**Kick-off memo: two-seat electric mobility vehicle**

Care homes keep asking our dealers for a small open electric vehicle that takes out two people: a carer who drives, and a resident who can't walk far. We'll build 100 a year. Dealers deliver and repair them with ordinary workshop tools.

**Use**
- Two people of 75 kg each. The carer must see the resident as well as the way ahead.
- The resident gets on from standing, with nothing in front of the shins. Seat height 480 to 600 mm.
- It rides in a standard lift: car 1,100 x 2,100 mm, door 900 mm.
- Unladen mass at most 105 kg, for the dealers' van ramps.
- Turning circle at most 5.5 m between walls.
- It lives outdoors in rain.

**Performance**
- 25 km/h on clear paths and 6 km/h among people. Rated motor power 600 W in all, on 48 V.
- 10 km on a charge with two aboard.
- With two aboard it climbs 1:12 access ramps, starts on 10 degrees, and stands there without power. Staff must be able to push it when the power is dead.

**Safety**
- It stops from 25 km/h within 8 m, and has two independent brakes.
- At 6 km/h it stops by itself within 2 m of sensing someone ahead.
- It must not tip in any bend the driver can steer.
- Controls withstand 47 N m at the steering and 700 N on a foot brake. Drivers will also haul on the steering with 300 N when they climb aboard. A resident's feet press on their support with 300 N.

**Money**
- Works cost at most 9,000 euros each.
- Tooling at most 25,000 euros in total. We can't spread more over this volume.

Processes and suppliers are open. Come back with a layout, its numbers, and a plain list of what it doesn't achieve.

## Design

## What two riders ask of it

Laden mass is 94 + 150 = 244 kg, or 2,394 N. I estimate its centre 680 mm high and 440 mm behind the front axle, which puts about 670 N on each front wheel and 525 N on each rear one.

- On 10 degrees: 2,394 x 0.174 x 0.193 m = 80 N m at the rear wheels.
- On 1:12, with 1.5% rolling resistance: 45 N m.
- A 10 m bend at 25 km/h: 6.94² / 10 = 4.8 m/s², or 0.49 g. This case turns out to be the hard one.

## Who sits where, and on what

| Choice | Taken | Why the other loses |
|---|---|---|
| Seating | resident in front, carer on a saddle behind | Side by side: two 436 seats and two 40 guard tubes make 952, wider than the door. Carer in front: can't see the resident and blocks the way on |
| Wheels | four | One rear wheel: half track at the centre of mass is 196, so it tips at 0.29 g; four give 0.43 g, both rigid |
| Drive | two rear hub motors | One motor needs a differential and jointed shafts to sprung wheels |
| Frame | welded 6061 | About 21 kg. Steel with three quarters of the wall weighs 2.2 times as much and breaks the 105 kg limit |
| Covers | vacuum-formed ABS | Injection moulds for lid, cowl and fenders would take the tooling budget |

The saddle's top is 817 high and adjusts from 794 to 874. Its base has square rear corners: pointed ones leave 2.9 mm from the middle of a 6.6 screw hole to the edge, so the hole runs out. The carer's eyes are near 1,520, above the resident's head at about 1,430. The resident's seat is 545 high, and the footrest folds up 89 degrees.

Both riders sit nearly over an axle, so the 50 x 60 x 3 backbone works hardest when someone steps on a footboard. At mid-wheelbase, 750 N gives 188 N m and 17 MPa in bending.

## Steering past the resident

The front wheels are a metre ahead of the driver, with a seat between. The column runs down behind the backrest. A drag link under the seat turns a bellcrank, which moves two tie rods. Steering the rear wheels would shorten this, but is unsteady at 25 km/h.

A universal joint takes up welding error between the column's two bearings and the bush at its foot. A haul of 300 N square to the column at the top of the grips puts about 740 N on the column's upper bearing. Aslant on one grip, it makes about 870 N, which is over the 0.8 kN static rating of a 6802. So the column runs in two 6902s, rated about 2.2 kN, in a tube of 34 outside. At full lock a slotted cam meets a screw: 150 N from each hand on grips 316 apart makes 47 N m, or 2.5 kN at the cam's 19 mm radius.

The rods are hexagon bar, tapped left- and right-hand, so a dealer sets toe with a spanner.

## Four tyres on the ground

Double wishbones carry the front. The spring (6.5 wire, 7.5 coils) gives 52 N/mm. The wheel's leverage on the damper is 1.8, so two riders push it in about 15 of its 30 mm.

The welded bulkheads may stand 2 mm off. Shims at each wishbone take that up, and a sliding sleeve lets each front damper's upper and lower bolt clamp without bending its fork. Each rear wheel has a trailing arm and two lateral links.

## Torque at the wheels

| Axis | Needs | Has |
|---|---|---|
| Rear pair, start on 10 degrees | 87 N m with rolling | 90 peak |
| Rear pair, 1:12 | 45 N m | 24 rated, then the thermistor cuts back |
| Rear pair, parked on 10 degrees | 80 N m | 98 from spring-applied brakes |
| Front wheel at the tipping point of 0.43 g, carrying the whole front axle | 4.2 kN on the inner bearing, 2.9 kN on the outer | 4.75 kN static from a 6203 inside, where a 6003 has too little; 3.25 kN from a 6003 outside |

Each motor gives 12 N m at 240 rpm, which is 300 W. Field weakening takes it to the 344 rpm of 25 km/h. A pull rod on each motor frees its brake for pushing.

## Stopping without lifting the tail

The pedal works hydraulic front discs through a 40 bar limiter. That gives 121 N m a wheel, or 0.44 g; the rear wheels would lift at about 0.65 g. The limit needs 507 N at the piston and about 280 N at the pad. Hand levers pull cable discs behind, as the second system. A line lock holds the front brakes for parking.

## Speed tied to the steering

Even rigid, 0.43 g is less than the 0.49 g of that 10 m bend. A rear track of 600 instead of 432 gives only 0.48 g. So at 25 km/h the speed would have to follow the bar's angle, and the control board has a bend limiter for that:

| Bar, either way | Ceiling | Asks on the level |
|---|---|---|
| to 2 degrees | 25 km/h | 0.14 g |
| to 12 degrees | 10 km/h | 0.13 g |
| to full lock | 6 km/h | 0.19 g |

That keeps a steady bend slow, but slowing takes seconds, and a sudden swerve from 25 km/h can roll it. So the key has only off and on, and the board holds both motors to 6 km/h. The limiter and the yoke's slow rocker have no work until there is a fast key.

## Pieces and processes for 100 a year

| Pieces | Material | Process and what it asks |
|---|---|---|
| Frame tubes | 6061-T6 | sawn or bent in T4, as T6 can crack in such tight bends, and coped; frame aged after welding |
| Bulkheads, frame brackets, gussets | 6061-T6, 5052-H32 | flat laser profiles; pivots reamed after welding |
| Wishbones, uprights, trailing arms | 6061-T6 | laser blanks milled on a fixture, with two or more holes to hold them |
| Front hubs; spindles | 6061-T6; 42CrMo4 | turned |
| Column tube, pivot sleeves | stainless 304 | turned |
| Bellcrank; pedal | S235; S355 | laser-cut, welded, zinc-plated |
| Brake discs | stainless 420 | laser-cut, hardened, ground |
| Lid, cowl, fenders | ABS | vacuum-formed; lid and cowl have 3 degrees of draft |
| Control box | 5052-H32 | bent and welded tight, with a gasket |
| Display pod, sensor housings | ASA | printed, so no mould |
| Footboards; pads | plywood; vinyl, foam, plywood | routed; covered |

Motors, wheels, dampers, ball joints, calipers, saddle, lamps, drives and battery are bought, so dealers can replace them.

## Leads, cables and hoses

Motor and battery leads run from the control box down the mast and through a floor tunnel. Each motor has a plug at its arm. The front brake hoses hang from brackets inboard of the wheels, with slack for steering. The rear brake cables cross under the yoke; their bends are 50 mm or more in radius.

## Order of assembly

Weld, age, ream and coat the frame. Fit bellcrank, upper wishbones and front dampers; join each upright to its lower wishbone on the bench, because no socket reaches its lower ball nut once the spindle is in. Then come rear arms with motors, column and yoke, pedal and wheels, electrics, and covers and seats. Bleed the brakes, set the toe, and test the 6 km/h ceiling with the wheels raised; the bend limiter is tested the same way once there is a fast key. For service, the battery slides out rearward once the saddle, the lid, its plug and its four screws are off.

## Check against the brief

| Target | Verdict |
|---|---|
| Lift and door | met: 1,854 x 806 against 2,100 x 1,100 and a 900 door, wheels straight |
| 105 kg | met: 94 kg |
| Seat height, clear footing | met: 545, within 480 to 600; footrest folds |
| Carer's view | to be tested: over the resident's head, 90 lower and about 0.8 m ahead, the ground shows only from about 14 m on; if the near way can't be seen past it, the saddle must stand higher |
| Turning circle 5.5 m | about 5 m from the wheel angles; to be tested |
| 600 W, 48 V | met: two motors of 300 W on a 48 V pack |
| 25 and 6 km/h | 6 km/h to be tested; 25 km/h is **missed**: there is no fast key until a steering stop that closes in with speed is worked out and tested |
| 10 km | about 250 of 460 Wh; to be tested |
| Stand on 10 degrees, push when dead | met with the line lock set: 242 against 96 N m at the front wheels. The spring brakes alone give 98 against 80 N m, but facing downhill they need a grip of 0.55 under the rear tyres, which a wet slope may not give. To push it, staff release the line lock and pull both motors' rods |
| Start on 10 degrees | 3 N m to spare; to be tested, and if it fails, the motors need a higher peak torque |
| 1:12 ramp | short ramps only, at 1.9 times rated torque; to be tested on the homes' longest, and if the motors cut back there, they need a higher rated torque within the same 600 W: 45 N m at 6 km/h takes 390 W |
| Stop within 8 m | 5.6 m at 0.44 g, without reaction time; to be tested |
| Two independent brakes | met: pedal and hydraulics in front, hand levers and cables behind |
| Stops itself from 6 km/h | about 1 m on the level; to be tested. Down 10 degrees it is **missed**: the motors' 90 N m leave 17 over the slope's 73, so it takes about 4 m, and the automatic brake must work the front discs too |
| No tipping | to be tested at 6 km/h, the most its motors drive it at: even full lock asks only 0.19 g on the level, against the rigid 0.43 g. Across a 10 degree slope it comes to (0.19 + 0.18) / (1 - 0.19 x 0.18) = 0.38 g, so near the rigid 0.43 g that a tilt test on its springs must show it stands; if it doesn't, full lock needs a lower speed. At 25 km/h it is **missed**: with the bend limiter, steady bends ask 0.19 g at most on the level, or about 0.25 g with the worst sensor and speed errors, but a sudden swerve can roll it. That is why there is no fast key, not even for trained drivers on clear ways |
| Control, hauling and footrest loads | to be tested; 700 N on the pedal makes 700 x 77 / 43 = 1,253 N at the piston, or 99 bar, and about 110 bar as the pad swings down and its leverage grows, against the line lock's 100, so the lock needs a higher rating; a slanting haul on one grip puts about 870 N on the upper column bearing, which is rated about 2.2 kN |
| Rain | sealed box, plugs and bearings; to be tested |
| 9,000 and 25,000 euros | not costed, which must be done before release; served by laser-cut plate, formed covers, printed housings and bought running gear |

Other weak spots:
- The resident has no brake.
- Down a long 10 degree slope it can pass 6 km/h, and then a bend can tip it. Holding it back takes 2,394 x (0.174 - 0.015) x 0.193 m = 73 N m at the rear wheels, against 24 rated, so once the thermistor cuts the motors back, the carer must hold the speed with the brakes. Safety can't rest on that: a brake that holds 6 km/h by itself has to be worked out.
- The footrest isn't a step: 75 kg standing at its front screws makes about 440 N m, against the empty vehicle's 420. Skids under the front of the frame, where they don't fold up into the resident's legs, must meet the ground before the vehicle pitches over; their height has to be worked out, as they must clear the foot of a 10 degree slope with two aboard.

The model that follows has neither the skids nor an automatic brake for slopes yet. It can't be released until both are in, the line lock has its higher rating, the costs are worked out, and the tilt and ramp tests are passed.

design.py (build123d, millimetres) builds the pieces and their assembly, and ends with product, the parts list, where each made piece names the folder of its shop programs. Its other words: bodies: what moves as one, the first standing still; joins: how the copies of a body hold; joints: a tree, each at 0 in the pose drawn; stops: copies that meet at the end of a range; loops: pins that close a linkage; couples: gears, screws, belts and cables; followers: pushed along until they touch; rolls: how it runs on the floor; springs: their two ends; cables: drawn only; order: each copy with the way it comes from, and how far; show: about six seconds of the product at work; along: threaded on before the wire is fixed; bends: pressed aside as the other moves; carries: the load of its use; yearly: how many are made in a year; spec: the ratings, loads, sizes and flows of such a product; drives: what moves each axis; tools: tool points with their payload. Part 1 of 5:

FILE: design.py
"""C1: a two-seat electric mobility vehicle. +x is its left, +y its rear; the origin lies under the front axle."""

import functools
import math

from build123d import *


# ---- Wheels
TRACK, FRONT_R, FRONT_PCD, FRONT_DISC_D = 700, 230, 100, 180
REAR_TRACK, REAR_R, REAR_PCD, REAR_DISC_D = 432, 193, 84, 160
WHEELBASE, RIDER_KG = 1000, 75

# ---- Guard frame
GUARD_D, GUARD_WALL, GUARD_BEND = 40, 2, 80
GUARD_X, GUARD_Y, CROSS_HALF = 296, -333, 328
LOW_Z, RAIL_Z, INNER_POST_X, POST_D = 188, 402, 190, 28
ARMREST_Z, FLOOR_X, FLOOR_Z, FLOOR_Y = 670, 322, 160, (305, 735)
SIDE_RAIL = [(GUARD_X, GUARD_Y, LOW_Z), (GUARD_X, GUARD_Y, 483), (GUARD_X, -212, ARMREST_Z), (GUARD_X, 125, ARMREST_Z), (FLOOR_X, 425, 542), (FLOOR_X, 425, FLOOR_Z)]
BEARER_W, BEARER_Y = 20, (460, 632)

# ---- Chassis
SPINE_W, SPINE_H, SPINE_WALL, SPINE_Y = 50, 60, 3, (-61, 1027)
SPINE_TOP = FLOOR_Z + SPINE_H / 2
PLATE_T, BULKHEAD_Y = 8, (-55, 97)  # front faces of the two bulkheads
RAIL, RAIL_X, RAIL_END, NOSE_X = 30, 115, 290, 60
NOSE_FOOT = 172  # the nose rails fall to this height, under the sweep of the bellcrank's nuts
RAIL_TOP = RAIL_Z + RAIL / 2
MAST_D, MAST_X, MAST_Y, MAST_Z, MAST_LEAN, MAST_H, MAST_CROSS_HALF = 32, 100, 326, 360, 19, 694, 190
BACK_D, BACK_Y, BACK_Z, BACK_LEAN, BACK_H, BACK_X = 25, 156, 440, 7.3, 758, (152, 104)
REAR_POST, REAR_POST_Y, DECK_Z, DECK_T, TABLE_Z = 40, 880, 463, 4, 574.5
PANEL_Y, PANEL_T = 748, 6

# ---- Suspension: centres of the pivots and balls on the left side
# The kingpin leans 8 degrees inward and 6 back: its scrub radius is 32 and its trail 23
LOWER_PIVOT, LOWER_BALL, LOWER_STAND = (90, 160), (299, -10, 130), 26
UPPER_PIVOT, UPPER_BALL = (100, 305), (274, 8, 305)
ARM_T, UPRIGHT_X, UPRIGHT_T, LUG_T, LUG_W, LUG_SCREW, LUG_THREAD = 20, 264, 20, 20, 44, 14, 23
DOWEL, DOWEL_HOLES = (8.4, 10, 14), (9.97, 10.03)  # a hollow dowel's bore, outside and length; its holes in a lug and in the upright
# The welded bulkheads may stand 2 off. A pack of shims at each end of a wishbone takes that up, and a sliding sleeve at each front damper's eye
SHIM_PACK, END_PLAY, EYE_GAP, EYE_SLEEVE = (18, 25, 2), 0.2, 2, (14, 15)  # the sleeve's seat and length
UPRIGHT_FACE, PIVOT_D, PIVOT_BUSH = UPRIGHT_X + UPRIGHT_T, 18, (20, 9)  # the bush's seat and length
BUSH_TIGHT, BUSH_PLAY = 0.08, 0.1  # a plastic bush in its seat, and its bore over the nominal size once it is pressed in
LOWER_ARM = Vector(LOWER_BALL[0] - LOWER_PIVOT[0], 0, LOWER_BALL[2] - LOWER_PIVOT[1])
DAMPER_L, DAMPER_STROKE, EYE_W, SPRING_D, SPRING_SEATS = 170, 30, 24, 42, (38, 146)  # without riders the dampers stand fully out
EYE_REACH, TOP_EYE_X, EYE_Y = 150, 150, BULKHEAD_Y[0] + PLATE_T + EYE_GAP + EYE_W / 2  # along the lower wishbone
FRONT_EYE = tuple(Vector(LOWER_PIVOT[0], EYE_Y, LOWER_PIVOT[1]) + LOWER_ARM.normalized() * EYE_REACH)
FRONT_TOP_EYE = (TOP_EYE_X, EYE_Y, FRONT_EYE[2] + math.sqrt(DAMPER_L**2 - (FRONT_EYE[0] - TOP_EYE_X) ** 2))
TRAIL_X, TRAIL_PIVOT_Y, LINK_X, LINK_Z = 105, 820, 17, (118, 268)
REAR_TOP_EYE = (140, REAR_POST_Y, 430)
REAR_EYE = (REAR_TOP_EYE[0], 972, REAR_TOP_EYE[2] - math.sqrt(DAMPER_L**2 - (972 - REAR_POST_Y) ** 2))
TAIL_FACE = SPINE_Y[1] + PLATE_T
FRONT_SPRING, REAR_SPRING = (6.5, 7.5, 113), (5, 7, 120)  # wire, active coils, free length
BALL_JOINT = {8: (13, 16, 24, 22, 15), 10: (16, 20, 26, 26, 20)}  # ball, its height, stud's length, reach to the rod, shank's length in the rod
SHANK_M = {8: 8, 10: 12}  # the thread of a ball joint's shank, by that of its stud
STUD_HOLE, STUD_GRIP = {8: 8.2, 10: 10.2}, 12  # every ball stud goes through its piece, and has a nylon-insert nut
TRAIL_PIVOT_Z = FLOOR_Z - SPINE_H / 2 + BALL_JOINT[10][1]

# ---- Steering
COLUMN, SHAFT_D, COLUMN_TUBE, UJOINT_L = 74, 15, (553, 673), 64  # ahead of the mast's plane; heights along the mast
SHAFT_FOOT, PITMAN_Z, PITMAN_R, PITMAN_W, STEER_LOCK = -183, 243, 47, 14, 42
# The steering arms splay 22 degrees outward, for Ackermann action: at full lock the inner wheel turns 36 degrees and the outer 30
TIE_INNER, TIE_OUTER, TIE_STAND = (13, -105, 235), (330, -110, 226), 22  # the arm's tip runs 6 from the spokes
TIE_Z, CRANK_Y, CRANK_BALL, CRANK_ARM = TIE_INNER[2], 45, (76, -32), 12  # the ball from the bellcrank's pivot
JACKING = 4  # at full lock the leaning kingpin lowers the inner wheel, and its damper has to give this much
ANGLE_SENSOR_AT, ANGLE_SCREWS = 3, [(s * 11, 42) for s in (1, -1)]  # height along the mast; from the column toward the mast
HEAD_Y, HEAD_Z, HEAD_LEAN, HEAD_T, BAR_D, GRIP_X, GRIP_SPAN = 526, 1068, -27, 4, 22, 158, (45, 144)
MIRROR_AT, POD_SCREWS, LEVER_PIVOT = (108, 174), [(s * x, v) for s in (1, -1) for x, v in ((83, 44), (65, 147))], (153, 42)
LOOM_HOLE, THROTTLE_LEAD, GROMMET_HOLE, BAR_TIE_X = 120, (53, 12), 28, 67

# ---- Hub motor, along its axis from the wheel's middle plane
SHELL_D, DISH, MOTOR_FLANGE, MOTOR_PILOT, MOTOR_PCD = 154, 15, (60, 14), (26, 18), 44  # flange and pilot: diameter, length
REAR_DISC_Z, REAR_DISC_PCD, REAR_DISC_T = -80, 78, 3
FRONT_DISC_Z, FRONT_DISC_PCD, FRONT_DISC_T = -25, 55, 4

# ---- Brakes
FRONT_CALIPER_ANGLE, FRONT_CALIPER_EARS, REAR_CALIPER_EARS, REAR_CALIPER_R = 10, (73, 30), (66, 28), 72
# A brake cable turns inside the handlebar, and leaves it on the slant under its grip; a lever switch's lead leaves behind the head plate
CABLE_TURN, CABLE_SLANT, LEAD_EXIT = (160, 46, -4), (-9, -14, 11), 45
LEVER_TRAVEL, CALIPER_ARM, CALIPER_TRAVEL, BOWDEN_BEND = 23, 38, 28, 50  # a lever pulls 17 of cable, and its caliper could take 18.5
# The pedal's travel gives 18.3 of the master cylinder's 19: 2.3 cm3, of which full pressure takes 1.4
PEDAL_X, PEDAL_PIVOT, PEDAL_PAD, PEDAL_TRAVEL, MASTER_Y, MASTER_Z = 200, (305, 212), (77, 44), 24, 262, (262, 312)
LINE_LOCK_AT, LINE_LOCK_SIZE, LINE_LOCK_HOLES = (313, 290), (28, 56, 24), [(0, s * 18) for s in (1, -1)]
LIMITER_Z, LIMITER_SIZE, LIMITER_HOLES = 377, (56, 20, 24), [(s * 21, 0) for s in (1, -1)]

# ---- Seat, boards and covers
VINYL, SEAT_Z, SEAT_PANEL_Y, FOAM_T = 1, 520, (-245, 70), 12
SEAT_PAD = [(-218, -312, 60), (218, -312, 60), (218, 140, 40), (-218, 140, 40)]
BACK_PAD = [(-160, 140, 30), (160, 140, 30), (122, 535, 30), (-122, 535, 30)]
HEAD_PAD = [(-58, 598, 20), (58, 598, 20), (84, 622, 25), (128, 622, 30), (116, 776, 78), (-116, 776, 78), (-128, 622, 30), (-84, 622, 25)]
SEAT_SCREWS = [(s * 160, y + 18) for s in (1, -1) for y in SEAT_PANEL_Y]
BACK_SCREWS = [(s * 75, v) for s in (1, -1) for v in (190, 490)]
HEAD_SCREWS = [(s * 55, v) for s in (1, -1) for v in (640, 720)]
GUARD_SPAN, SNAP_PITCH = (-152, 106), 96
FOOT_X, FOOT_NOSE, FOOT_END, FOOT_Z, FOOT_D, FOOT_HINGE, HINGE_X = 173, -645, -494, 202, 22, (-392, 186), 70
FOOT_SCREWS = [(s * x, y) for s in (1, -1) for x, y in ((128, -594), (114, -430))]
STAY_TOP, STAY_KNEE, STAY_FOOT, STAY_X, STAY_T = (GUARD_Y, 335), (-406, 260), (-476, 220), 162, 2.5
FLOOR_SCREWS = [(x, y) for x in (100, 245) for y in BEARER_Y]
LID_W, LID_Y, LID_TOP, COVER_T = 224, (834, 1170), 585, 2.5
LID_CREASE, LID_STEP = 1040, 3  # ahead of the crease, each side stands out by a step
STEERING_COVER_Z, STEERING_COVER_SCREWS = 330, [(s * 100, 345) for s in (1, -1)]
LID_SCREWS = [(s * 154, y) for s in (1, -1) for y in (915, 1065)]
FENDER_Y, SADDLE_Y, SADDLE_BOLTS = 990, 947, [(s * x, y) for s in (1, -1) for x, y in ((72, 885), (64, 1098))]
BOX_HALF, BOX_SPAN, BOX_DEPTH, BOX_T = 135, (160, 525), 62, 2
BOARD_SIZE, BOARD_T, BOARD_AT, BOARD_HOLES = (150, 94), 1.6, (26, 105), [(x, y) for x in (-70, 0, 70) for y in (-42, 42)]
BOARD_PLUGS = {"Supply": (-66, 14), "Pack": (-58, -38), "Reverse": (-48, -38), "Lights": (-38, -38), "Charger": (-28, -38), "Service": (-15, -38),
               "Left drive": (17, -38), "Right drive": (37, -38), "Brake": (54, -38), "Key": (-67, -16), "Stop": (50, -26),
               "Left front": (-51, -26), "Yoke": (-25, -26), "Rear": (-2, -26), "Right front": (16, -26), "Steering": (34, -26)}
BRAKE_DROP = (58, 512)  # where a rear brake cable goes through the floor
SHELF_Z, SENSOR_AT, LAMP_AT = 455, (272, -386), (246, -284)

X, Y, Z = Vector(1, 0, 0), Vector(0, 1, 0), Vector(0, 0, 1)
SIDES = (("left", 1), ("right", -1))
ON_BASE = (Align.CENTER, Align.CENTER, Align.MIN)
PITCH = {3: 0.5, 4: 0.7, 5: 0.8, 6: 1, 8: 1.25, 10: 1.5, 12: 1.75, 16: 2}
TAP_DRILL = {3: 2.5, 4: 3.3, 5: 4.2, 6: 5, 8: 6.8, 10: 8.5, 12: 10.2}
CLEAR = {3: 3.4, 4: 4.5, 5: 5.5, 6: 6.6, 8: 9, 10: 11}
EYE_BOLT_HOLE = 10.2
POINT = 0.182  # height of a 140 degree drill's point, per mm of diameter
COPE_PLAY, SLOT_PLAY = 0.25, 0.15
SEAT_TIGHT, THIN_TIGHT = 0.01, 0.005  # a side: a bearing in aluminium; a thin one in steel
RIVET_NUT = (7, 9, 13)  # M5: body, countersunk head, length

ALU, SHEET_ALU, STEEL, STAINLESS, AXLE_STEEL = "aluminium 6061-T6", "aluminium 5052-H32", "mild steel S235", "stainless steel 304", "alloy steel 42CrMo4"
STRONG_STEEL = "structural steel S355"
WHITE, GREY_VINYL, BLACK, ZINC, BRIGHT = "#f1eee4 paint", "#8f8c86 plastic", "black plastic", "zinc steel", "aluminium"


# ======== Tools of the drawing office

PIECES = {}


def made(name, material, finish):
    """Lists a piece that the shop makes."""
    PIECES[name] = {"folder": name.lower().replace(" ", "_"), "material": material, "finish": finish}


def bought(name, what, material=None, finish=None, grams=None, threads=None):
    """Lists a piece that is bought."""
    given = {"bought": what, "material": material, "finish": finish, "grams": grams, "threads": threads}
    PIECES[name] = {key: value for key, value in given.items() if value}


def thread(male, d, start, end, left=False):
    return {"male": male, "d": d, "pitch": PITCH[d], **({"hand": "left"} if left else {}), "from": list(start), "to": list(end)}


def at(point, z=Z, x=None):
    """The place whose origin is point and whose axes are z and x."""
    z = Vector(z).normalized()
    x = Vector(x) if x is not None else X if abs(z.X) < 0.9 else Y
    return Plane(Vector(point), x_dir=x - z * x.dot(z), z_dir=z).location


def spot(place, *point):
    return (place * Pos(*point)).position


def heading(place, way=Z):
    return spot(place, *way) - place.position


def hand(s, point):
    """A point of the left side, on side s."""
    x, y, z = point
    return Vector(s * x, y, z)


def polar(r, degrees):
    return r * math.cos(math.radians(degrees)), r * math.sin(math.radians(degrees))


def circle_of(pcd, count, start=0):
    return [polar(pcd / 2, start + 360 * k / count) for k in range(count)]


def both_halves(half):
    """An outline that is symmetric about its y axis, from its right half."""
    return [*half, *((-p[0], *p[1:]) for p in reversed(half) if p[0])]


def outline(corners):
    """A face from corners (x, y); a third number rounds the corner or, if negative, chamfers it."""
    points, marks = [Vector(c[0], c[1]) for c in corners], []
    for k, p in enumerate(points):
        r = corners[k][2] if len(corners[k]) > 2 else 0
        a, b = (points[k - 1] - p).normalized(), (points[(k + 1) % len(points)] - p).normalized()
        half = math.radians(a.get_angle(b)) / 2
        back = r / math.tan(half) if r > 0 else -r
        marks.append((p + a * back, p + (a + b).normalized() * (r / math.sin(half) - r) if r > 0 else None, p + b * back))
    edges = []
    for (start, crown, end), (following, _, _) in zip(marks, marks[1:] + marks[:1]):
        if (end - start).length > 1e-6:
            edges.append(Edge.make_line(start, end) if crown is None else Edge.make_three_point_arc(start, crown, end))
        if (following - end).length > 1e-6:
            edges.append(Edge.make_line(end, following))
    return Face(Wire(edges))


def inset(corners, by):
    """The corners of an anticlockwise outline, moved inward."""
    points, moved = [Vector(c[0], c[1]) for c in corners], []
    for k, p in enumerate(points):
        a, b = (Z.cross(v.normalized()) for v in (p - points[k - 1], points[(k + 1) % len(points)] - p))
        q = p + (a + b) * (by / (1 + a.dot(b)))
        moved.append((q.X, q.Y, corners[k][2] - by * math.copysign(1, a.cross(b).Z)))
    return moved


def panel(x0, x1, y0, y1, r=0):
    return [(x0, y0, r), (x1, y0, r), (x1, y1, r), (x0, y1, r)]


def pad(corners, thickness, z=0, mode=Mode.ADD, taper=0):
    """Feature: extrudes an outline upward from height z."""
    extrude(Pos(0, 0, z) * outline(corners), amount=thickness, dir=Z, mode=mode, taper=taper)


def spin(profile, mode=Mode.ADD):
    """Feature: revolves a half section (r, z) about the z axis."""
    revolve(Plane.XZ * outline(profile), Axis.Z, mode=mode)


def boss(point, way, d, height, mode=Mode.ADD):
    """Feature: a round boss that stands on point."""
    with Locations(at(point, way)):
        Cylinder(d / 2, height, align=ON_BASE, mode=mode)


def bore(point, way, d, depth):
    """Feature: a plain hole from point."""
    boss(point, way, d, depth, Mode.SUBTRACT)


def holes(points, d, z=(-1, 99)):
    """Feature: holes along z."""
    with Locations(*((x, y, z[0]) for x, y in points)):
        Cylinder(d / 2, z[1] - z[0], align=ON_BASE, mode=Mode.SUBTRACT)


def blind(point, way, d, depth, drill=None, more=0):
    """Feature: a drilled blind hole with its point; d is tapped or reamed from a smaller drill that goes further."""
    r = (drill or d) / 2
    steps = [(d / 2, depth), (r, depth)] if drill else []
    section = outline([(0, 0), (d / 2, 0), *steps, (r, depth + more), (0, depth + more + 2 * r * POINT)])
    add(at(point, way) * Solid.revolve(Plane.XZ * section, 360, Axis.Z), mode=Mode.SUBTRACT)


def tapped(point, way, m, depth):
    blind(point, way, m, depth, TAP_DRILL[m], math.ceil(2 * PITCH[m]))


def stop_slot(r, start, sweep, thickness):
    """Feature: a curved slot round the origin for an M6 cap screw's head, which meets its ends at start and start + sweep."""
    side_play = 0.4
    short = math.degrees(side_play / r)
    with BuildSketch(mode=Mode.PRIVATE) as slot:
        SlotArc(CenterArc((0, 0), r, start + short, sweep - 2 * short, mode=Mode.PRIVATE), 10.05 + 2 * side_play)
    extrude(slot.sketch, amount=thickness, mode=Mode.SUBTRACT)


def along_path(points, radius):
    """A centre line through points, with bends of one radius."""
    points, edges = [Vector(p) for p in points], []
    last = points[0]
    for before, p, after in zip(points, points[1:], points[2:]):
        a, b = (before - p).normalized(), (after - p).normalized()
        half = math.radians(a.get_angle(b)) / 2
        start, end = p + a * (radius / math.tan(half)), p + b * (radius / math.tan(half))
        edges += [Edge.make_line(last, start), Edge.make_three_point_arc(start, p + (a + b).normalized() * (radius / math.sin(half) - radius), end)]
        last = end
    return Wire([*edges, Edge.make_line(last, points[-1])])


class Tube:
    """A length of tube or bar through points. size: a diameter, or (width, height); wall 0 is solid.
    start, end: (axis, diameter) of the tube that this end is coped onto; that end's point lies on its axis.
    butt: the normal of the plate that a straight tube's far end is sawn to.
    Its own origin is its first point, and its own z the way it sets out; across is its own x."""

    def __init__(self, points, size, wall, radius=0, start=None, end=None, across=None, butt=None):
        points = [Vector(p) for p in points]
        self.size, self.wall, self.radius = size, wall, radius
        self.place = at(points[0], points[1] - points[0], across)
        self.points = [self.own(p) for p in points]
        self.butt = butt and heading(self.place.inverse(), butt)
        self.copes = []
        for cope, tip, next_in in ((start, 0, 1), (end, -1, -2)):
            if cope:
                axis, d = heading(self.place.inverse(), cope[0]).normalized(), cope[1] + COPE_PLAY
                way = (self.points[next_in] - self.points[tip]).normalized()
                self.copes.append((self.points[tip], axis, d))
                width = size[abs(axis.X) > 0.7] if isinstance(size, tuple) else size
                if width > d - 6:  # the ears of a wide cope are cut back to a land
                    self.points[tip] += way * round(d / 4)

    def own(self, point):
        return spot(self.place.inverse(), *point)

    def build(self):
        """Feature: the section swept along the centre line, less the copes."""
        if isinstance(self.size, tuple):
            w, h = (v / 2 for v in self.size)
            section = outline(panel(-w, w, -h, h))
            section = section - outline(panel(self.wall - w, w - self.wall, self.wall - h, h - self.wall)) if self.wall else section
        else:
            section = Face(Wire.make_circle(self.size / 2), [Wire.make_circle(self.size / 2 - self.wall)] if self.wall else [])
        section = Pos(self.points[0]) * section
        if len(self.points) > 2:
            sweep(section, along_path(self.points, self.radius))
        elif self.butt:
            extrude(section, amount=(self.points[1] - self.points[0]).length + self.size, dir=Z)
            split(bisect_by=Plane(self.points[1], z_dir=self.butt))
        else:
            extrude(section, amount=(self.points[1] - self.points[0]).length, dir=Z)
        for centre, axis, d in self.copes:
            bore(centre - axis * d, axis, d, 2 * d)

    def cross_hole(self, point, way, d, reach=30):
        """Feature: a hole right through, given in the vehicle's frame."""
        way = heading(self.place.inverse(), way)
        bore(self.own(point) - way * reach, way, d, 2 * reach)

    def nut_hole(self, point, out):
        """Feature: a countersunk hole for a rivet nut in one wall, given in the vehicle's frame."""
        body, head = RIVET_NUT[0] / 2, RIVET_NUT[1] / 2
        section = outline([(0, 0), (head, 0), (body, body - head), (body, -8), (0, -8)])
        add(self.place.inverse() * at(point, out) * Solid.revolve(Plane.XZ * section, 360, Axis.Z), mode=Mode.SUBTRACT)


def make_tube(tube):
    with BuildPart() as part:
        tube.build()
    return part.part


class Fold:
    """Sheet of one thickness, bent about lines along y. The base lies on z = 0, centred; each wing is a list of
    (angle, inner radius, length of the flat that follows), and a positive angle folds upward."""

    def __init__(self, t, width, base, right=(), left=(), corner=0):
        self.t, self.width, self.base, self.corner, self.wings = t, width, base, corner, {1: list(right), -1: list(left)}

    def flat(self, s, k):
        """The start of flat k of wing s: x runs outward along it, and the sheet lies from z = 0 to t."""
        place = Rot(0, 0, 90 - 90 * s) * Pos(self.base / 2, 0, 0)
        for n, (angle, r, length) in enumerate(self.wings[s][: k + 1]):
            centre = r + self.t if angle > 0 else -r
            place = place * Pos(0, 0, centre) * Rot(0, -angle, 0) * Pos(0 if n == k else length, 0, -centre)
        return place

    def build(self):
        """Feature: base, bends and flats."""
        w = self.width / 2
        strip = lambda x0, x1, r0, r1: Solid.extrude(outline([(x0, -w, r0), (x1, -w, r1), (x1, w, r1), (x0, w, r0)]), (0, 0, self.t))
        solids = [strip(-self.base / 2, self.base / 2, *(0 if self.wings[s] else self.corner for s in (-1, 1)))]
        for s, wing in self.wings.items():
            for k, (angle, r, length) in enumerate(wing):
                edge = Plane.YZ * outline(panel(-w, w, 0, self.t))
                axis = Axis((0, 0, r + self.t if angle > 0 else -r), (0, math.copysign(1, angle), 0))
                solids.append(self.flat(s, k) * Solid.revolve(edge, abs(angle), axis))
                solids.append(self.flat(s, k) * strip(0, length, 0, self.corner if k == len(wing) - 1 else 0))
        add(solids)

    def hole(self, s, k, x, y, d):
        """Feature: a hole in flat k of wing s."""
        bore(spot(self.flat(s, k), x, y, -0.2), heading(self.flat(s, k)), d, self.t + 0.4)


def make_fold(fold):
    with BuildPart() as part:
        fold.build()
    return part.part


def pod_point(row, degrees, fullness):
    """A point round a row (y, half width, bottom, top, middle x)."""
    y, w, z0, z1, x = row
    across, up = (math.copysign(abs(v) ** (2 / fullness), v) for v in polar(1, degrees))
    return Vector(x + w * across, y, (z0 + z1) / 2 + (z1 - z0) / 2 * up)


def pod(rows, fullness=2.6, channel=0):
    """A smooth body along y through rows. channel: how far the middle of its top is sunk, as a share of its half width."""
    ring = lambda row: [pod_point(row, 22.5 * k, fullness) - Z * (channel * row[1] * (k == 4)) for k in range(16)]
    return Solid.make_loft([Wire([Edge.make_spline(ring(row), periodic=True, parameters=list(range(17)))]) for row in rows])


def leaning(y, z, degrees):
    """A plane across the vehicle that leans back: its y runs up it and its z points forward."""
    return Location((0, y, z), (90 - degrees, 0, 0))


def lengthwise(s, x, thickness, y=0, z=0):
    """The place of a plate that is drawn in the side view, with its inner face at x on side s."""
    return at((x if s > 0 else -x - thickness, y, z), X, Y)


def crosswise(y, thickness):
    """The place of a plate that is drawn in the front view, with its front face at y."""
    return at((0, y + thickness, 0), -Y, X)


MAST, BACK, HEAD = leaning(MAST_Y, MAST_Z, MAST_LEAN), leaning(BACK_Y, BACK_Z, BACK_LEAN), leaning(HEAD_Y, HEAD_Z, HEAD_LEAN)
UP_MAST = heading(MAST, Y)


def on_column(height):
    return spot(MAST, 0, height, COLUMN)


def column_height(z):
    return (z - on_column(0).Z) / UP_MAST.Z


# ======== The welded frame

TUBES = {}  # pieces that are a plain length of tube or bar


def tube(name, *sizes, material=ALU, finish=WHITE, **more):
    made(name, material, finish)
    TUBES[name] = Tube(*sizes, **more)
    return TUBES[name]


RAIL_SLOPE = Vector(SIDE_RAIL[4]) - Vector(SIDE_RAIL[3])
BRACE_ROOT = spot(MAST, MAST_X, 466, 0)
BRACE = [BRACE_ROOT, Vector(240, 440, BRACE_ROOT.Z + 6), Vector(SIDE_RAIL[3]) + RAIL_SLOPE * 0.7]
for side, s in SIDES:
    tube(f"Side rail {side}", [hand(s, p) for p in SIDE_RAIL], GUARD_D, GUARD_WALL, GUARD_BEND, (X, GUARD_D), (Y, GUARD_D))
    tube(f"Brace {side}", [hand(s, p) for p in BRACE], POST_D, 2, 56, (UP_MAST, MAST_D), (hand(s, RAIL_SLOPE), GUARD_D))
tube("Lower cross tube", [(-CROSS_HALF, GUARD_Y, LOW_Z), (CROSS_HALF, GUARD_Y, LOW_Z)], GUARD_D, GUARD_WALL)
tube("Upper cross tube", [(-GUARD_X, GUARD_Y, RAIL_Z), (GUARD_X, GUARD_Y, RAIL_Z)], GUARD_D, GUARD_WALL, 0, (Z, GUARD_D), (Z, GUARD_D))
tube("Inner post", [(0, GUARD_Y, LOW_Z), (0, GUARD_Y, RAIL_Z)], POST_D, 2, 0, (X, GUARD_D), (X, GUARD_D))
tube("Nose rail", [(0, GUARD_Y, LOW_Z), (0, BULKHEAD_Y[0], NOSE_FOOT)], POST_D, 3, 0, (X, GUARD_D), butt=-Y)
tube("Upper rail", [(0, GUARD_Y, RAIL_Z), (0, RAIL_END, RAIL_Z)], (RAIL, RAIL), 3, 0, (X, GUARD_D))
tube("Floor loop", [(x, y, FLOOR_Z) for x, y in ((SPINE_W / 2, FLOOR_Y[0]), (FLOOR_X, FLOOR_Y[0]), (FLOOR_X, FLOOR_Y[1]), (SPINE_W / 2, FLOOR_Y[1]))],
     GUARD_D, GUARD_WALL, GUARD_BEND + 10)
tube("Floor bearer", [(SPINE_W / 2, 0, FLOOR_Z), (FLOOR_X, 0, FLOOR_Z)], (BEARER_W, GUARD_D), 2, 0, None, (Y, GUARD_D))
tube("Backbone", [(0, y, FLOOR_Z) for y in SPINE_Y], (SPINE_W, SPINE_H), SPINE_WALL)
tube("Mast cross tube", [(s * MAST_CROSS_HALF, MAST_Y, MAST_Z) for s in (-1, 1)], MAST_D, 2.5)
tube("Mast stay", [(0, MAST_Y, SPINE_TOP), (0, MAST_Y, MAST_Z)], POST_D, 2.5, 0, None, (X, MAST_D))
tube("Mast", [spot(MAST, x, v, 0) for x, v in ((-MAST_X, 0), (-MAST_X, MAST_H), (MAST_X, MAST_H), (MAST_X, 0))], MAST_D, 2.5, 64, (X, MAST_D), (X, MAST_D))
tube("Back cross tube", [(s * (BACK_X[0] + 22), BACK_Y, BACK_Z) for s in (-1, 1)], BACK_D, 2.5)
tube("Backrest hoop", [spot(BACK, x, v, 0) for x, v in ((-BACK_X[0], 0), (-BACK_X[1], BACK_H), (BACK_X[1], BACK_H), (BACK_X[0], 0))],
     BACK_D, 3, 65, (X, BACK_D), (X, BACK_D))
tube("Rear post", [(0, REAR_POST_Y, SPINE_TOP), (0, REAR_POST_Y, TABLE_Z)], (REAR_POST, REAR_POST), 3)
tube("Stay boss", [(STAY_X + 2 * STAY_T + 0.3, *STAY_TOP), (INNER_POST_X, *STAY_TOP)], 20, 0, 0, None, (Z, POST_D))
CROSS_BAR_D, CROSS_BAR_THREAD, TUNNEL_SCREW_X = 25, 18, 57
BOX_BOLTS = [(s * MAST_X, v) for s in (1, -1) for v in (BOX_SPAN[0] + 23, BOX_SPAN[1] - 23)]
OUTRIGGER_Y, OUTRIGGER_SCREWS = -2, (-18, 18)
# Rivet nuts: the tube, and each nut's place and the way it faces
NUT_SEATS = {"Floor bearer": [((x, 0, FLOOR_Z + GUARD_D / 2), Z) for x in sorted({TUNNEL_SCREW_X, *(x for x, _ in FLOOR_SCREWS)})],
             "Upper rail": [((0, OUTRIGGER_Y + y, RAIL_TOP), Z) for y in OUTRIGGER_SCREWS],
             "Mast": [(spot(MAST, x, v, -MAST_D / 2), -heading(MAST)) for x, v in BOX_BOLTS]}


def make_rear_post():
    with BuildPart() as part:
        TUBES["Rear post"].build()
        TUBES["Rear post"].cross_hole((0, *REAR_TOP_EYE[1:]), X, CROSS_BAR_D + COPE_PLAY)
    return part.part


def make_nut_tube(name):
    with BuildPart() as part:
        TUBES[name].build()
        for point, out in NUT_SEATS[name]:
            TUBES[name].nut_hole(point, out)
    return part.part


def make_stay_boss():
    with BuildPart() as part:
        TUBES["Stay boss"].build()
        holes([(0, 0)], 5)
    return part.part


made("Pivot bar", ALU, WHITE)
made("Damper bar", ALU, WHITE)
DAMPER_BAR_HALF = REAR_TOP_EYE[0] - EYE_W / 2


def make_pivot_bar():
    """It lies across under the backbone, and the trailing arms' ball studs stand on it."""
    root, tip = SPINE_W / 2 + 10, TRAIL_X + 15
    with BuildPart() as part:
        pad(both_halves([(root, -32, 20), (tip, -15, 12), (tip, 15, 12), (root, 32, 20)]), STUD_GRIP)
        holes([(s * TRAIL_X, 0) for s in (1, -1)], STUD_HOLE[10])
    return part.part


def make_damper_bar():
    with BuildPart() as part:
        boss((0, 0, -DAMPER_BAR_HALF), Z, CROSS_BAR_D, 2 * DAMPER_BAR_HALF)
        for s in (1, -1):
            tapped((0, 0, s * DAMPER_BAR_HALF), Z * -s, 10, CROSS_BAR_THREAD)
    return part.part


made("Front bulkhead", ALU, WHITE)
made("Rear bulkhead", ALU, WHITE)
made("Damper lug", ALU, WHITE)


def damper_ear():
    """The two corners under a front damper's top eye, square to the damper and clear of its spring seat."""
    top, along = Vector(FRONT_TOP_EYE), (Vector(FRONT_EYE) - Vector(FRONT_TOP_EYE)).normalized()
    return [(p.X, p.Z, 12) for s in (-1, 1) for p in [top + along * 14 + along.cross(Y) * (s * 16)]]


def make_bulkhead(front):
    top = RAIL_Z - RAIL / 2
    ear = [(110, 250, 10), *damper_ear(), (140, top)] if front else [(110, 250, 20), (120, 290, 20), (140, top - 30, 20), (140, top)]
    with BuildPart() as part:
        pad(both_halves([(40, 118, 8), (110, 138, 12), *ear]), PLATE_T)
        pad(panel(-85, 85, TIE_Z - 29, 285, 6), PLATE_T, mode=Mode.SUBTRACT)
        pad(panel(-75, 75, 302, top - 20, 15), PLATE_T, mode=Mode.SUBTRACT)
        pad(panel(-SPINE_W / 2 - SLOT_PLAY, SPINE_W / 2 + SLOT_PLAY, FLOOR_Z - SPINE_H / 2 - SLOT_PLAY, SPINE_TOP + SLOT_PLAY), PLATE_T, mode=Mode.SUBTRACT)
        holes([(s * x, z) for s in (1, -1) for x, z in (LOWER_PIVOT, UPPER_PIVOT)], PIVOT_BUSH[0])
        if front:
            holes([(s * FRONT_TOP_EYE[0], FRONT_TOP_EYE[2]) for s in (1, -1)], EYE_SLEEVE[0])
        else:
            holes([(x, LIMITER_Z) for x, _ in LIMITER_HOLES], CLEAR[5])
            holes(STEERING_COVER_SCREWS, 5)
    return part.part


def make_damper_lug():
    """With the front bulkhead it makes the fork for a damper's top eye. It bears under the upper rail, in line with the damper."""
    top, side = RAIL_Z - RAIL / 2, RAIL_X + RAIL / 2
    with BuildPart() as part:
        pad([(side - RAIL, top), (side, 335, 20), *damper_ear(), (side + 12, RAIL_Z + 8, 4), (side, RAIL_Z + 8), (side, top)], PLATE_T)
        holes([FRONT_TOP_EYE[::2]], EYE_BOLT_HOLE)
    return part.part


made("Rail bracket", ALU, WHITE)
BRACKET_X, BRACKET_T, BRACKET_SCREWS, RESERVOIR_SCREW = RAIL_X + RAIL / 2, 6, [(200, 376), (282, 366)], (250, 379)


def make_rail_bracket():
    with BuildPart() as part:
        pad([(132, 378, 5), (200, 362), (315, 332, 12), (354, 336, 12), (354, 384, 12), (300, 410, 20), (195, 424, 20), (172, 462, 10), (132, 462, 10)], BRACKET_T)
        holes([(MAST_Y, MAST_Z)], MAST_D + 0.4)
        holes([(BACK_Y, BACK_Z)], BACK_D + 0.4)
        pad([(139, 398, 3), (168, 407, 3), (139, 421, 3)], BRACKET_T, mode=Mode.SUBTRACT)
        pad([(160, 419, 2), (184, 401, 5), (262, 405, 3)], BRACKET_T, mode=Mode.SUBTRACT)
        holes([(150, 389)], 8)
        holes([RESERVOIR_SCREW], 14)
        holes(BRACKET_SCREWS, 5)
    return part.part


made("Mast crossbar", ALU, WHITE)
CROSSBAR_HALF, CROSSBAR_AT, CROSSBAR_T, CROSSBAR_SCREW = MAST_X - MAST_D / 2, 305, 5, (0, 0)


def make_mast_crossbar():
    with BuildPart() as part:
        pad(panel(-CROSSBAR_HALF, CROSSBAR_HALF, -22, 22), CROSSBAR_T)
        holes([CROSSBAR_SCREW], CLEAR[6])
    return part.part


made("Mast gusset", SHEET_ALU, WHITE)
GUSSET_T, WING_T, WING_BOLTS = 4, 4, [(r, v) for r in (32, 70) for v in (579, 647)]
GUSSET_REACH = math.hypot(MAST_X, COLUMN)


def gusset_place(s):
    """Its x runs from the column to the mast's leg and its y up the mast; z = 0 is the face that the column's wing lies on."""
    out = heading(MAST, (s * MAST_X, 0, -COLUMN))
    return at(on_column(0), out.cross(UP_MAST), out)


def make_mast_gusset():
    edge = GUSSET_REACH - MAST_D / 2
    with BuildPart() as part:
        pad([(22, 560, 4), (70, 500, 30), (78, 470, 2), (edge, 470), (edge, 634), (edge - 22, 668, 15), (22, 668, 4)], GUSSET_T)
        holes(WING_BOLTS, CLEAR[6])
    return part.part


made("Back web", SHEET_ALU, WHITE)
WEB_T = 3


def make_back_web():
    half = lambda v: BACK_X[0] + (BACK_X[1] - BACK_X[0]) * v / BACK_H
    with BuildPart() as part:
        pad(both_halves([(half(150), 150, 5), (BACK_X[1], BACK_H, 65)]), WEB_T)
        pad(panel(-58, 58, 525, 615, 6), WEB_T, mode=Mode.SUBTRACT)
        pad(both_halves([(100, 220, 20), (85, 460, 20)]), WEB_T, mode=Mode.SUBTRACT)
        holes(BACK_SCREWS + HEAD_SCREWS, CLEAR[5])
    return part.part


made("Back rib", ALU, WHITE)
RIB_X, RIB_T, RIB_FOOT, RIB_WAIST, RIB_TOP = RAIL_X - RAIL / 2 + 1, 5, 255, (130, -58), 480  # the waist: along the backrest, and ahead of it


def make_back_rib():
    """It stands on an upper rail, round the back cross tube and behind the web, and takes the backrest's bending past the hoop's root."""
    on_back = lambda v, ahead, r=0: (*tuple(spot(BACK, 0, v, ahead))[1:], r)
    with BuildPart() as part:
        pad([(BACK_Y, RAIL_TOP), (RIB_FOOT, RAIL_TOP), (RIB_FOOT, RAIL_TOP + 10, 5), on_back(*RIB_WAIST, 200), on_back(RIB_TOP, 2, 6),
             on_back(RIB_TOP, BACK_D / 2), on_back(45, BACK_D / 2, 10), on_back(25, 0, 10), (BACK_Y, BACK_Z)], RIB_T)
        holes([(BACK_Y, BACK_Z)], BACK_D + 0.4)
    return part.part


made("Seat panel", SHEET_ALU, WHITE)
SEAT_PANEL_H = SEAT_Z - RAIL_TOP
SEAT_PANEL = Fold(3, 390, SEAT_PANEL_H - 7, [(90, 4, 25)], corner=3)


def make_seat_panel():
    with BuildPart() as part:
        SEAT_PANEL.build()
        for s in (1, -1):
            pad(panel(-32, 28, s * 92 - 76, s * 92 + 76, 15), SEAT_PANEL.t, mode=Mode.SUBTRACT)
        for x, y in SEAT_SCREWS[::2]:
            SEAT_PANEL.hole(1, 0, y - SEAT_PANEL_Y[0] - 7, x, CLEAR[5])
    return part.part


made("Seat gusset", SHEET_ALU, WHITE)


def make_seat_gusset():
    with BuildPart() as part:
        pad([(0, 0), (55, 0), (55, 6, 4), (18, SEAT_PANEL.base - 2, 6), (0, SEAT_PANEL.base - 2)], SEAT_PANEL.t)
    return part.part


made("Tail plate", ALU, WHITE)


def make_tail_plate():
    with BuildPart() as part:
        pad(both_halves([(34, LINK_Z[0] - 16, 10), (34, 380, 40), (100, DECK_Z - 15, 10), (100, DECK_Z)]), PLATE_T)
        pad([(0, 350, 10), (55, DECK_Z - 22, 8), (-55, DECK_Z - 22, 8)], PLATE_T, mode=Mode.SUBTRACT)
        holes([(s * LINK_X, z) for s in (1, -1) for z in LINK_Z], STUD_HOLE[8])
    return part.part


made("Deck", SHEET_ALU, WHITE)
BATTERY_Y, BATTERY_SIZE = 1060, (144, 184, 95)
BATTERY_SCREWS = [(s * 55, BATTERY_Y + y) for s in (1, -1) for y in (-70, 70)]
DECK_GROMMET = (55, 922)


def make_deck():
    half = REAR_POST / 2 + SLOT_PLAY
    with BuildPart() as part:
        pad(both_halves([(166, 796, 45), (166, 1194, 45)]), DECK_T)
        pad(panel(-half, half, REAR_POST_Y - half, REAR_POST_Y + half), DECK_T, mode=Mode.SUBTRACT)
        holes(LID_SCREWS + BATTERY_SCREWS, CLEAR[5])
        holes([DECK_GROMMET], GROMMET_HOLE)
        holes(TAIL_LAMPS, CLEAR[6])
    return part.part


made("Battery hoop", ALU, WHITE)
made("Saddle table", ALU, WHITE)


def make_battery_hoop():
    foot = DECK_Z + DECK_T
    with BuildPart() as part:
        pad(both_halves([(88, TABLE_Z, 3), (98, foot), (75, foot), (75, TABLE_Z - 10, 3)]), 6)
    return part.part


def make_saddle_table():
    with BuildPart() as part:
        pad(both_halves([(90, 856, 12), (90, 1114, 12)]), PLATE_T)
        pad(panel(-50, 50, 985, 1012, 10), PLATE_T, mode=Mode.SUBTRACT)
        holes([(0, SADDLE_Y)], 30)
        holes(SADDLE_BOLTS, 6)
    return part.part


made("Power panel", ALU, WHITE)
ISOLATOR_Z, HATCH_SCREWS = 361, [(s * 68, z) for s in (1, -1) for z in (326, 378)]
TUNNEL_TOP = 228
# Units behind the power panel: place, then the width and height of the body
PANEL_UNITS = {"Contactor": ((-40, 268), 44, 50), "Fuse holder": ((45, 268), 26, 24), "Key fuse holder": ((-38, 308), 20, 16),
               "Charge fuse holder": ((38, 308), 20, 16), "Precharge unit": ((0, 394), 24, 22)}
PANEL_WINDOW = panel(-38, 38, SPINE_TOP + 6, TUNNEL_TOP - 2, 10)


def make_power_panel():
    with BuildPart() as part:
        pad(both_halves([(45, SPINE_TOP), (88, 235, 10), (88, 410, 10)]), PANEL_T)
        pad(PANEL_WINDOW, PANEL_T, mode=Mode.SUBTRACT)
        holes([(0, ISOLATOR_Z)], 22.5)
        holes(HATCH_SCREWS + [(x + s * 28, z) for (x, z), _, _ in PANEL_UNITS.values() for s in (1, -1)], 5)
    return part.part


made("Crank post", ALU, WHITE)
made("Column foot", ALU, WHITE)
CRANK_Z = TIE_Z - BALL_JOINT[8][1] - PLATE_T
made("Angle bracket", ALU, WHITE)
CRANK_POST_D, CRANK_FLANGE = 30, (26, 3)  # the flange of the bellcrank's sleeve
CRANK_POST_H, FOOT_H, FOOT_BOSS_D, FOOT_SEAT, LOCK_R = CRANK_Z - 1 - CRANK_FLANGE[1] - SPINE_TOP, 34, 50, (17, 15), 19


def make_crank_post():
    with BuildPart() as part:
        boss((0, 0, 0), Z, CRANK_POST_D, CRANK_POST_H)
        holes([(0, 0)], 10)
    return part.part


def make_angle_bracket():
    """Its origin is on the column. It stands on the mast's cross tube and carries the steering angle sensor."""
    tube_face = COLUMN - MAST_D / 2
    with BuildPart() as part:
        pad(both_halves([(20, 33, 4), (20, tube_face)]), 2 * ANGLE_SENSOR_AT)
        holes(ANGLE_SCREWS, 4)
    return part.part


def make_column_foot():
    with BuildPart() as part:
        boss((0, 0, -10), Z, FOOT_BOSS_D, FOOT_H + 10)
        split(bisect_by=Plane((0, 0, 0), z_dir=(0, *polar(1, 90 + MAST_LEAN))))
        bore((0, 0, FOOT_H), -Z, *FOOT_SEAT)
        tapped((0, -LOCK_R, FOOT_H), -Z, 6, 14)
    return part.part


made("Pedal bracket", ALU, WHITE)
PEDAL_STOP_R, MASTER_EAR = 24, 22


def make_pedal_bracket():
    y, z = PEDAL_PIVOT
    with BuildPart() as part:
        pad([(y - 22, FLOOR_Z + 9), (y + 22, FLOOR_Z + 9), (y + 22, MASTER_Z[1] + 10, 8),
             (MASTER_Y + MASTER_EAR - 10, MASTER_Z[1] + 10, 8), (MASTER_Y + MASTER_EAR - 10, z, 10)], PLATE_T)
        holes([(FLOOR_Y[0], FLOOR_Z)], GUARD_D + COPE_PLAY)
        holes([PEDAL_PIVOT], 8)
        holes([(y, z + PEDAL_STOP_R)], 6)
        holes([(MASTER_Y + MASTER_EAR, z) for z in MASTER_Z], CLEAR[6])
        holes([(LINE_LOCK_AT[0] + dy, LINE_LOCK_AT[1] + dz) for dy, dz in LINE_LOCK_HOLES], CLEAR[5])
    return part.part


made("Sensor shelf", SHEET_ALU, WHITE)
made("Side lamp plate", SHEET_ALU, WHITE)
SHELF_T, SENSOR_SCREWS, SIDE_LAMP_AT, SIDE_LAMP_LEAN, LAMP_PLATE_SCREW = 3, (-15, 15), (-284, 482), 18, (-310, 478)


def make_sensor_shelf():
    x, y = SENSOR_AT
    with BuildPart() as part:
        pad([(x - 24, y - 18, 4), (x + 24, y - 18, 4), (GUARD_X, GUARD_Y), (GUARD_X - 24, GUARD_Y + 18, 6), (GUARD_X - 30, LAMP_AT[1] + 14, 6),
             (LAMP_AT[0] - 16, LAMP_AT[1] + 14, 6), (LAMP_AT[0] - 16, GUARD_Y, 10)], SHELF_T)
        holes([(GUARD_X, GUARD_Y)], GUARD_D + COPE_PLAY)
        holes([(x + dx, y) for dx in SENSOR_SCREWS], 4)
        holes([LAMP_AT], CLEAR[6])
    return part.part


def make_side_lamp_plate():
    with BuildPart() as part:
        pad([(-338, 452, 3), (-286, 442, 4), (-256, 506, 4), (-300, 536, 3)], 3)
        holes([SIDE_LAMP_AT], CLEAR[6])
        holes([LAMP_PLATE_SCREW], CLEAR[4])
    return part.part


made("Hinge lug", ALU, WHITE)
LUG_PLATE = 6


def make_hinge_lug():
    y, z = FOOT_HINGE
    with BuildPart() as part:
        pad([(GUARD_Y - 8, LOW_Z - 22), (GUARD_Y - 8, LOW_Z + 21), (y - 11, z + 11, 10), (y - 11, z - 11, 10)], LUG_PLATE)
        holes([(GUARD_Y, LOW_Z)], GUARD_D + COPE_PLAY)
        holes([FOOT_HINGE], 8.2)
    return part.part


# ======== Standard parts, to their standards' sizes

HEX_AF = {3: 5.5, 4: 7, 5: 8, 6: 10, 8: 13, 10: 16, 12: 18}
BEARINGS = {"6003": (17, 35, 10), "6203": (17, 40, 12), "6902": (15, 28, 7)}
SCREW_KINDS = {"Cap": "ISO4762", "Button": "ISO7380", "Hex": "ISO4017"}


def hexagon(af, height, z=0, mode=Mode.ADD):
    pad(circle_of(af / math.cos(math.pi / 6), 6), height, z, mode)


def make_screw(kind, m, length):
    with BuildPart() as part:
        spin([(0, -length), (m / 2, -length, -0.5), (m / 2, 0), (0, 0)])
        if kind == "Hex":
            hexagon(HEX_AF[m], 0.66 * m)
        elif kind == "Cap":
            r = {3: 2.75, 4: 3.5, 5: 4.25, 6: 5, 8: 6.5, 10: 8}[m]
            spin([(0, 0), (r, 0), (r, m, -0.1 * m), (0, m)])
            hexagon(0.78 * m, m, 0.45 * m, Mode.SUBTRACT)
        else:
            r = {3: 2.85, 4: 3.8, 5: 4.75, 6: 5.25, 8: 7}[m]
            spin([(0, 0), (r, 0), (r, 0.08 * m), (0.75 * r, 0.36 * m), (0.4 * m, 0.55 * m), (0, 0.55 * m)])
            hexagon(0.62 * m, m, 0.2 * m, Mode.SUBTRACT)
    return part.part


def make_tapping_screw(length):
    with BuildPart() as part:
        spin([(0, -length), (0.35, -length), (1.75, 2.8 - length), (1.75, 0), (3.3, 0), (3.3, 1.7), (2.2, 2.9), (0, 2.9)])
    return part.part


def make_nut(kind, m):
    height = {3: 3.1, 5: 4.7, 6: 5.2, 8: 6.8, 10: 8.4, 12: 10.8}[m] if kind == "Lock" else m / 2
    with BuildPart() as part:
        hexagon(HEX_AF[m], height)
        if kind == "Lock":
            spin([(0, height), (0.47 * HEX_AF[m], height), (0.4 * HEX_AF[m], height + 0.3 * m), (0, height + 0.3 * m)])
        holes([(0, 0)], m)
    return part.part


def make_ring(inside, outside, height):
    with BuildPart() as part:
        spin(panel(inside / 2, outside / 2, 0, height))
    return part.part


def seat_of(number):
    """The radius of the bore that takes a bearing."""
    return BEARINGS[number][1] / 2 - (THIN_TIGHT if number == "6902" else SEAT_TIGHT)

def make_bearing(number, ring):
    d, outside, width = BEARINGS[number]
    race = d + 0.32 * (outside - d)
    seat, gap = (d / 2, race / 2) if ring == "inner" else (outside / 2, race / 2 + 0.25)
    with BuildPart() as part:
        spin([(seat, 0, -0.3), (gap, 0), (gap, width), (seat, width, -0.3)])
    return part.part


for number in BEARINGS:
    for ring in ("inner", "outer"):
        bought(f"Bearing {number} {ring}", f"BEARING {number}")  # 2RS, sealed on both sides
bought("Pivot bush", "flanged plain bush 18 x 20 x 9, flange 26, plastic, bore D11 once pressed in", "PA6", "dark grey plastic", 1)
bought("Column bush", "flanged plain bush 15 x 17 x 12, flange 23, plastic, bore D11 once pressed in", "PA6", "dark grey plastic", 1)
bought("Pedal screw", "shoulder screw 10 x 10, M8, ISO 7379, 12.9", "steel", "blackened steel", 20, [thread(True, 8, (0, 0, 0), (0, 0, -13))])
bought("Nylon washer", "NYLON M8")
bought("Ball joint washer", "ISO7089 M12")
bought("Crank washer", "large or penny washer ISO7093 M10, 30 x 2.5, zinc steel", "steel", ZINC, 12)
bought("Tee nut", "tee nut M5 x 8, four prongs, steel", "steel", ZINC, 3, [thread(False, 5, (0, 0, 1), (0, 0, -7))])
bought("Rivet nut", "blind rivet nut M5, countersunk head, knurled, sheet 1.5-4, steel", "steel", ZINC, 1.8, [thread(False, 5, (0, 0, -6), (0, 0, -RIVET_NUT[2]))])
bought("Clinch nut", "CLINCH M4")
bought("Hollow dowel", f"hollow dowel {DOWEL[1]} x {DOWEL[2]}, bore {DOWEL[0]}, hardened steel", "steel", "blackened steel", 2.5)
bought("Shim pack", f"shim rings {SHIM_PACK[0]} x {SHIM_PACK[1]}, DIN 988, stainless, of 0.1, 0.2, 0.5 and 1, stacked to suit", "steel", "stainless steel", 3.7)
bought("Left thin nut M8", "thin nut M8, left-hand, ISO 4035", "steel", ZINC, 3, [thread(False, 8, (0, 0, 0), (0, 0, 4), left=True)])


def make_bush(d, length):
    """Drawn as it is sold: in its seat, its bore closes by as much as it is tight. Its flange is shut in."""
    inside, outside = (d + BUSH_PLAY + BUSH_TIGHT) / 2, (d + BUSH_TIGHT) / 2 + 1
    with BuildPart() as part:
        spin([(inside, 1 - length), (outside, 1 - length, -0.4), (outside, 0), (d / 2 + 4, 0), (d / 2 + 4, 1), (inside, 1)])
    return part.part


def make_dowel():
    inside, outside, length = DOWEL
    with BuildPart() as part:
        spin([(inside / 2, 0), (outside / 2, 0, -0.4), (outside / 2, length, -0.4), (inside / 2, length)])
    return part.part


def make_shoulder_screw(d, shoulder, m, thread_length):
    """The shoulder's end bears on z = 0."""
    top = shoulder + 0.9 * d - 2
    with BuildPart() as part:
        spin([(0, -thread_length), (m / 2, -thread_length, -0.7), (m / 2, 0), (d / 2 - 0.01, 0),
              (d / 2 - 0.01, shoulder), (d / 2 + 3, shoulder), (d / 2 + 3, top, -0.8), (0, top)])
        hexagon(d / 2, 10, shoulder + 4, Mode.SUBTRACT)
    return part.part


def make_tee_nut():  # without its prongs
    with BuildPart() as part:
        spin([(2.5, -7), (3.25, -7), (3.25, 0), (8, 0), (8, 1), (2.5, 1)])
    return part.part


def make_rivet_nut():  # as it is before setting
    body, head, length = RIVET_NUT[0] / 2, RIVET_NUT[1] / 2, RIVET_NUT[2]
    with BuildPart() as part:
        spin([(2.5, -length), (body, -length, -0.4), (body, body - head), (head, 0), (2.8, 0), (2.8, -6), (2.5, -6)])
    return part.part


def make_clinch_nut():
    with BuildPart() as part:
        spin([(2, -0.9), (2.7, -0.9), (2.7, 0), (3.95, 0), (3.95, 2), (2, 2)])
    return part.part


# Angle ball joints, by their kind and their stud's thread: the ball's height and the stud's length. A left one has a left-hand shank
ANGLE_JOINTS = {("Ball", 8): BALL_JOINT[8][1:3], ("Left ball", 8): BALL_JOINT[8][1:3], ("Long ball", 8): (TIE_STAND, LUG_T + 12), ("Ball", 10): BALL_JOINT[10][1:3]}
STUD_THREAD = 18
for (kind, m), (stand, stud) in ANGLE_JOINTS.items():
    (ball, _, _, reach, shank), left = BALL_JOINT[m], kind == "Left ball"
    what = (f"angle ball joint, stud M{m} x {stud} with a hexagon and its ball {stand} high, "
            f"male shank M{SHANK_M[m]} {'left' if left else 'right'}-hand, lined socket, 28 degrees each way")
    bought(f"{kind} stud M{m}", what, "steel", ZINC, 3.2 * m, [thread(True, m, (0, 0, STUD_THREAD - stand - stud), (0, 0, -stand - stud))])
    bought(f"{kind} socket M{m}", what, "steel", ZINC, 4.5 * SHANK_M[m], [thread(True, SHANK_M[m], (ball + 1, 0, 0), (reach + shank, 0, 0), left)])
# The lower ball joints carry the wheels' load: the ball, the housing's seat, the stud's plain shank and its M12 thread's length
LOAD_BALL, LOAD_SEAT, LOAD_SHANK, LOAD_THREAD = 22, 28, 14, 21
LOAD_END = -LOWER_STAND - LUG_T + 1
LOAD_JOINT = f"load-carrying suspension ball joint, ball {LOAD_BALL}, flanged press-in housing {LOAD_SEAT}, shank {LOAD_SHANK} with a hexagon and M12, 25 degrees each way"
bought("Lower ball stud", LOAD_JOINT, "steel", ZINC, 105, [thread(True, 12, (0, 0, LOAD_END), (0, 0, LOAD_END - LOAD_THREAD))])
bought("Lower ball housing", LOAD_JOINT, "steel", ZINC, 75)


def make_ball_stud(m, kind="Ball"):
    """The ball's centre is the origin, and the thread points down."""
    ball, (stand, stud) = BALL_JOINT[m][0], ANGLE_JOINTS[kind, m]
    with BuildPart() as part:
        Sphere(ball / 2)
        spin([(0, -stand - stud), (m / 2, -stand - stud, -0.7), (m / 2, -stand), (m * 0.7, -stand),
              (m * 0.7, -ball + 1), (ball * 0.28, -ball * 0.66), (ball * 0.28, 0), (0, 0)])
        hexagon(m * 1.5, 4, -stand)
    return part.part


def socket(ball, place=Location()):
    """Feature: the seat of a ball, open toward -z."""
    with Locations(place):
        Sphere(ball / 2 + 0.03, mode=Mode.SUBTRACT)
    mouth = outline([(0, -ball * 0.22), (ball * 0.45, -ball * 0.22), (ball * 1.1, -ball * 0.5), (ball * 1.1, -ball), (0, -ball)])
    add(place * Solid.revolve(Plane.XZ * mouth, 360, Axis.Z), mode=Mode.SUBTRACT)


def make_ball_socket(m):
    ball, _, _, reach, shank = BALL_JOINT[m]
    with BuildPart() as part:
        spin([(0, -ball * 0.4), (ball * 0.85, -ball * 0.4), (ball * 0.85, ball * 0.7, ball * 0.5), (0, ball * 0.7)])
        boss((ball * 0.6, 0, 0), X, SHANK_M[m], reach + shank - ball * 0.6)
        socket(ball)
    return part.part


def make_lower_ball_stud():
    """The ball's centre is the origin, and the thread points down."""
    r, end = LOAD_SHANK / 2 - 0.01, LOAD_END - LOAD_THREAD
    with BuildPart() as part:
        Sphere(LOAD_BALL / 2)
        spin([(0, end), (6, end, -1), (6, LOAD_END), (r, LOAD_END, -0.5), (r, -LOWER_STAND), (8.5, -LOWER_STAND), (8.5, 6 - LOWER_STAND),
              (6.5, 10 - LOWER_STAND), (6.5, 0), (0, 0)])
        hexagon(HEX_AF[12], 6, -LOWER_STAND)  # a spanner holds it while the nut is tightened
    return part.part


def make_lower_ball_housing():
    """It is 0.04 tight in the wishbone, and the wheel's load draws its flange against the wishbone's underside."""
    r, face = LOAD_SEAT / 2 + 0.02, ARM_T / 2
    with BuildPart() as part:
        spin([(0, -0.4 * LOAD_BALL), (r, -0.4 * LOAD_BALL, -0.6), (r, face), (r + 3, face), (r + 3, face + 4, -1), (0, face + 4)])
        socket(LOAD_BALL)
    return part.part


# ======== Suspension

EYE = f"eye with spherical bearing, bore 10, {EYE_W} wide"
DAMPER, DAMPER_HEAD = f"damper, stroke {DAMPER_STROKE}, with spring seat and {EYE}", f"screw-on damper head with spring seat and {EYE}"
ROD_THREAD, EYE_BALL, BUMP_STOP = (SPRING_SEATS[1] - 5, SPRING_SEATS[1] + 10), 20, (24, 22)
bought("Damper body", DAMPER, "steel", "#8a5a2b paint", 260)
bought("Damper rod", DAMPER, "steel", "chrome", 80, [thread(True, 10, *((0, 0, z) for z in ROD_THREAD))])
bought("Damper head", DAMPER_HEAD, "steel", "black paint", 70, [thread(False, 10, *((0, 0, z) for z in ROD_THREAD))])
bought("Foot eye", DAMPER, "steel", ZINC, 30)
bought("Head eye", DAMPER_HEAD, "steel", ZINC, 30)
bought("Bump stop", f"damper bump stop {BUMP_STOP[0]} x {BUMP_STOP[1]}, for a 10 rod", "rubber", "black rubber", 8)
made("Front spring", "spring steel", "black paint")
made("Rear spring", "spring steel", "black paint")
PISTON = (58, 66)


def damper_eye(z):
    """Feature: a ring along x at height z, with a spherical seat."""
    boss((-6, 0, z), X, 28, 12)
    with Locations((0, 0, z)):
        Sphere(EYE_BALL / 2 + 0.03, mode=Mode.SUBTRACT)


def make_eye_ball():
    """The bolt clamps it between its two faces."""
    half = [(7, 6), (7, 7.5), (9, 9.5), (9, EYE_W / 2, -0.3), (0, EYE_W / 2)]
    with BuildPart() as part:
        Sphere(EYE_BALL / 2)
        spin([*((r, -z, *rest) for r, z, *rest in reversed(half)), *half])
        holes([(0, 0)], 10.05, (-EYE_W, EYE_W))
    return part.part


def make_bump_stop():
    """It meets the damper's body 7 before the end of the stroke."""
    d, height = BUMP_STOP
    with BuildPart() as part:
        spin([(4.9, 0), (d / 2 - 4, 0, 2), (d / 2, height / 2, 6), (d / 2, height), (4.9, height)])
    return part.part
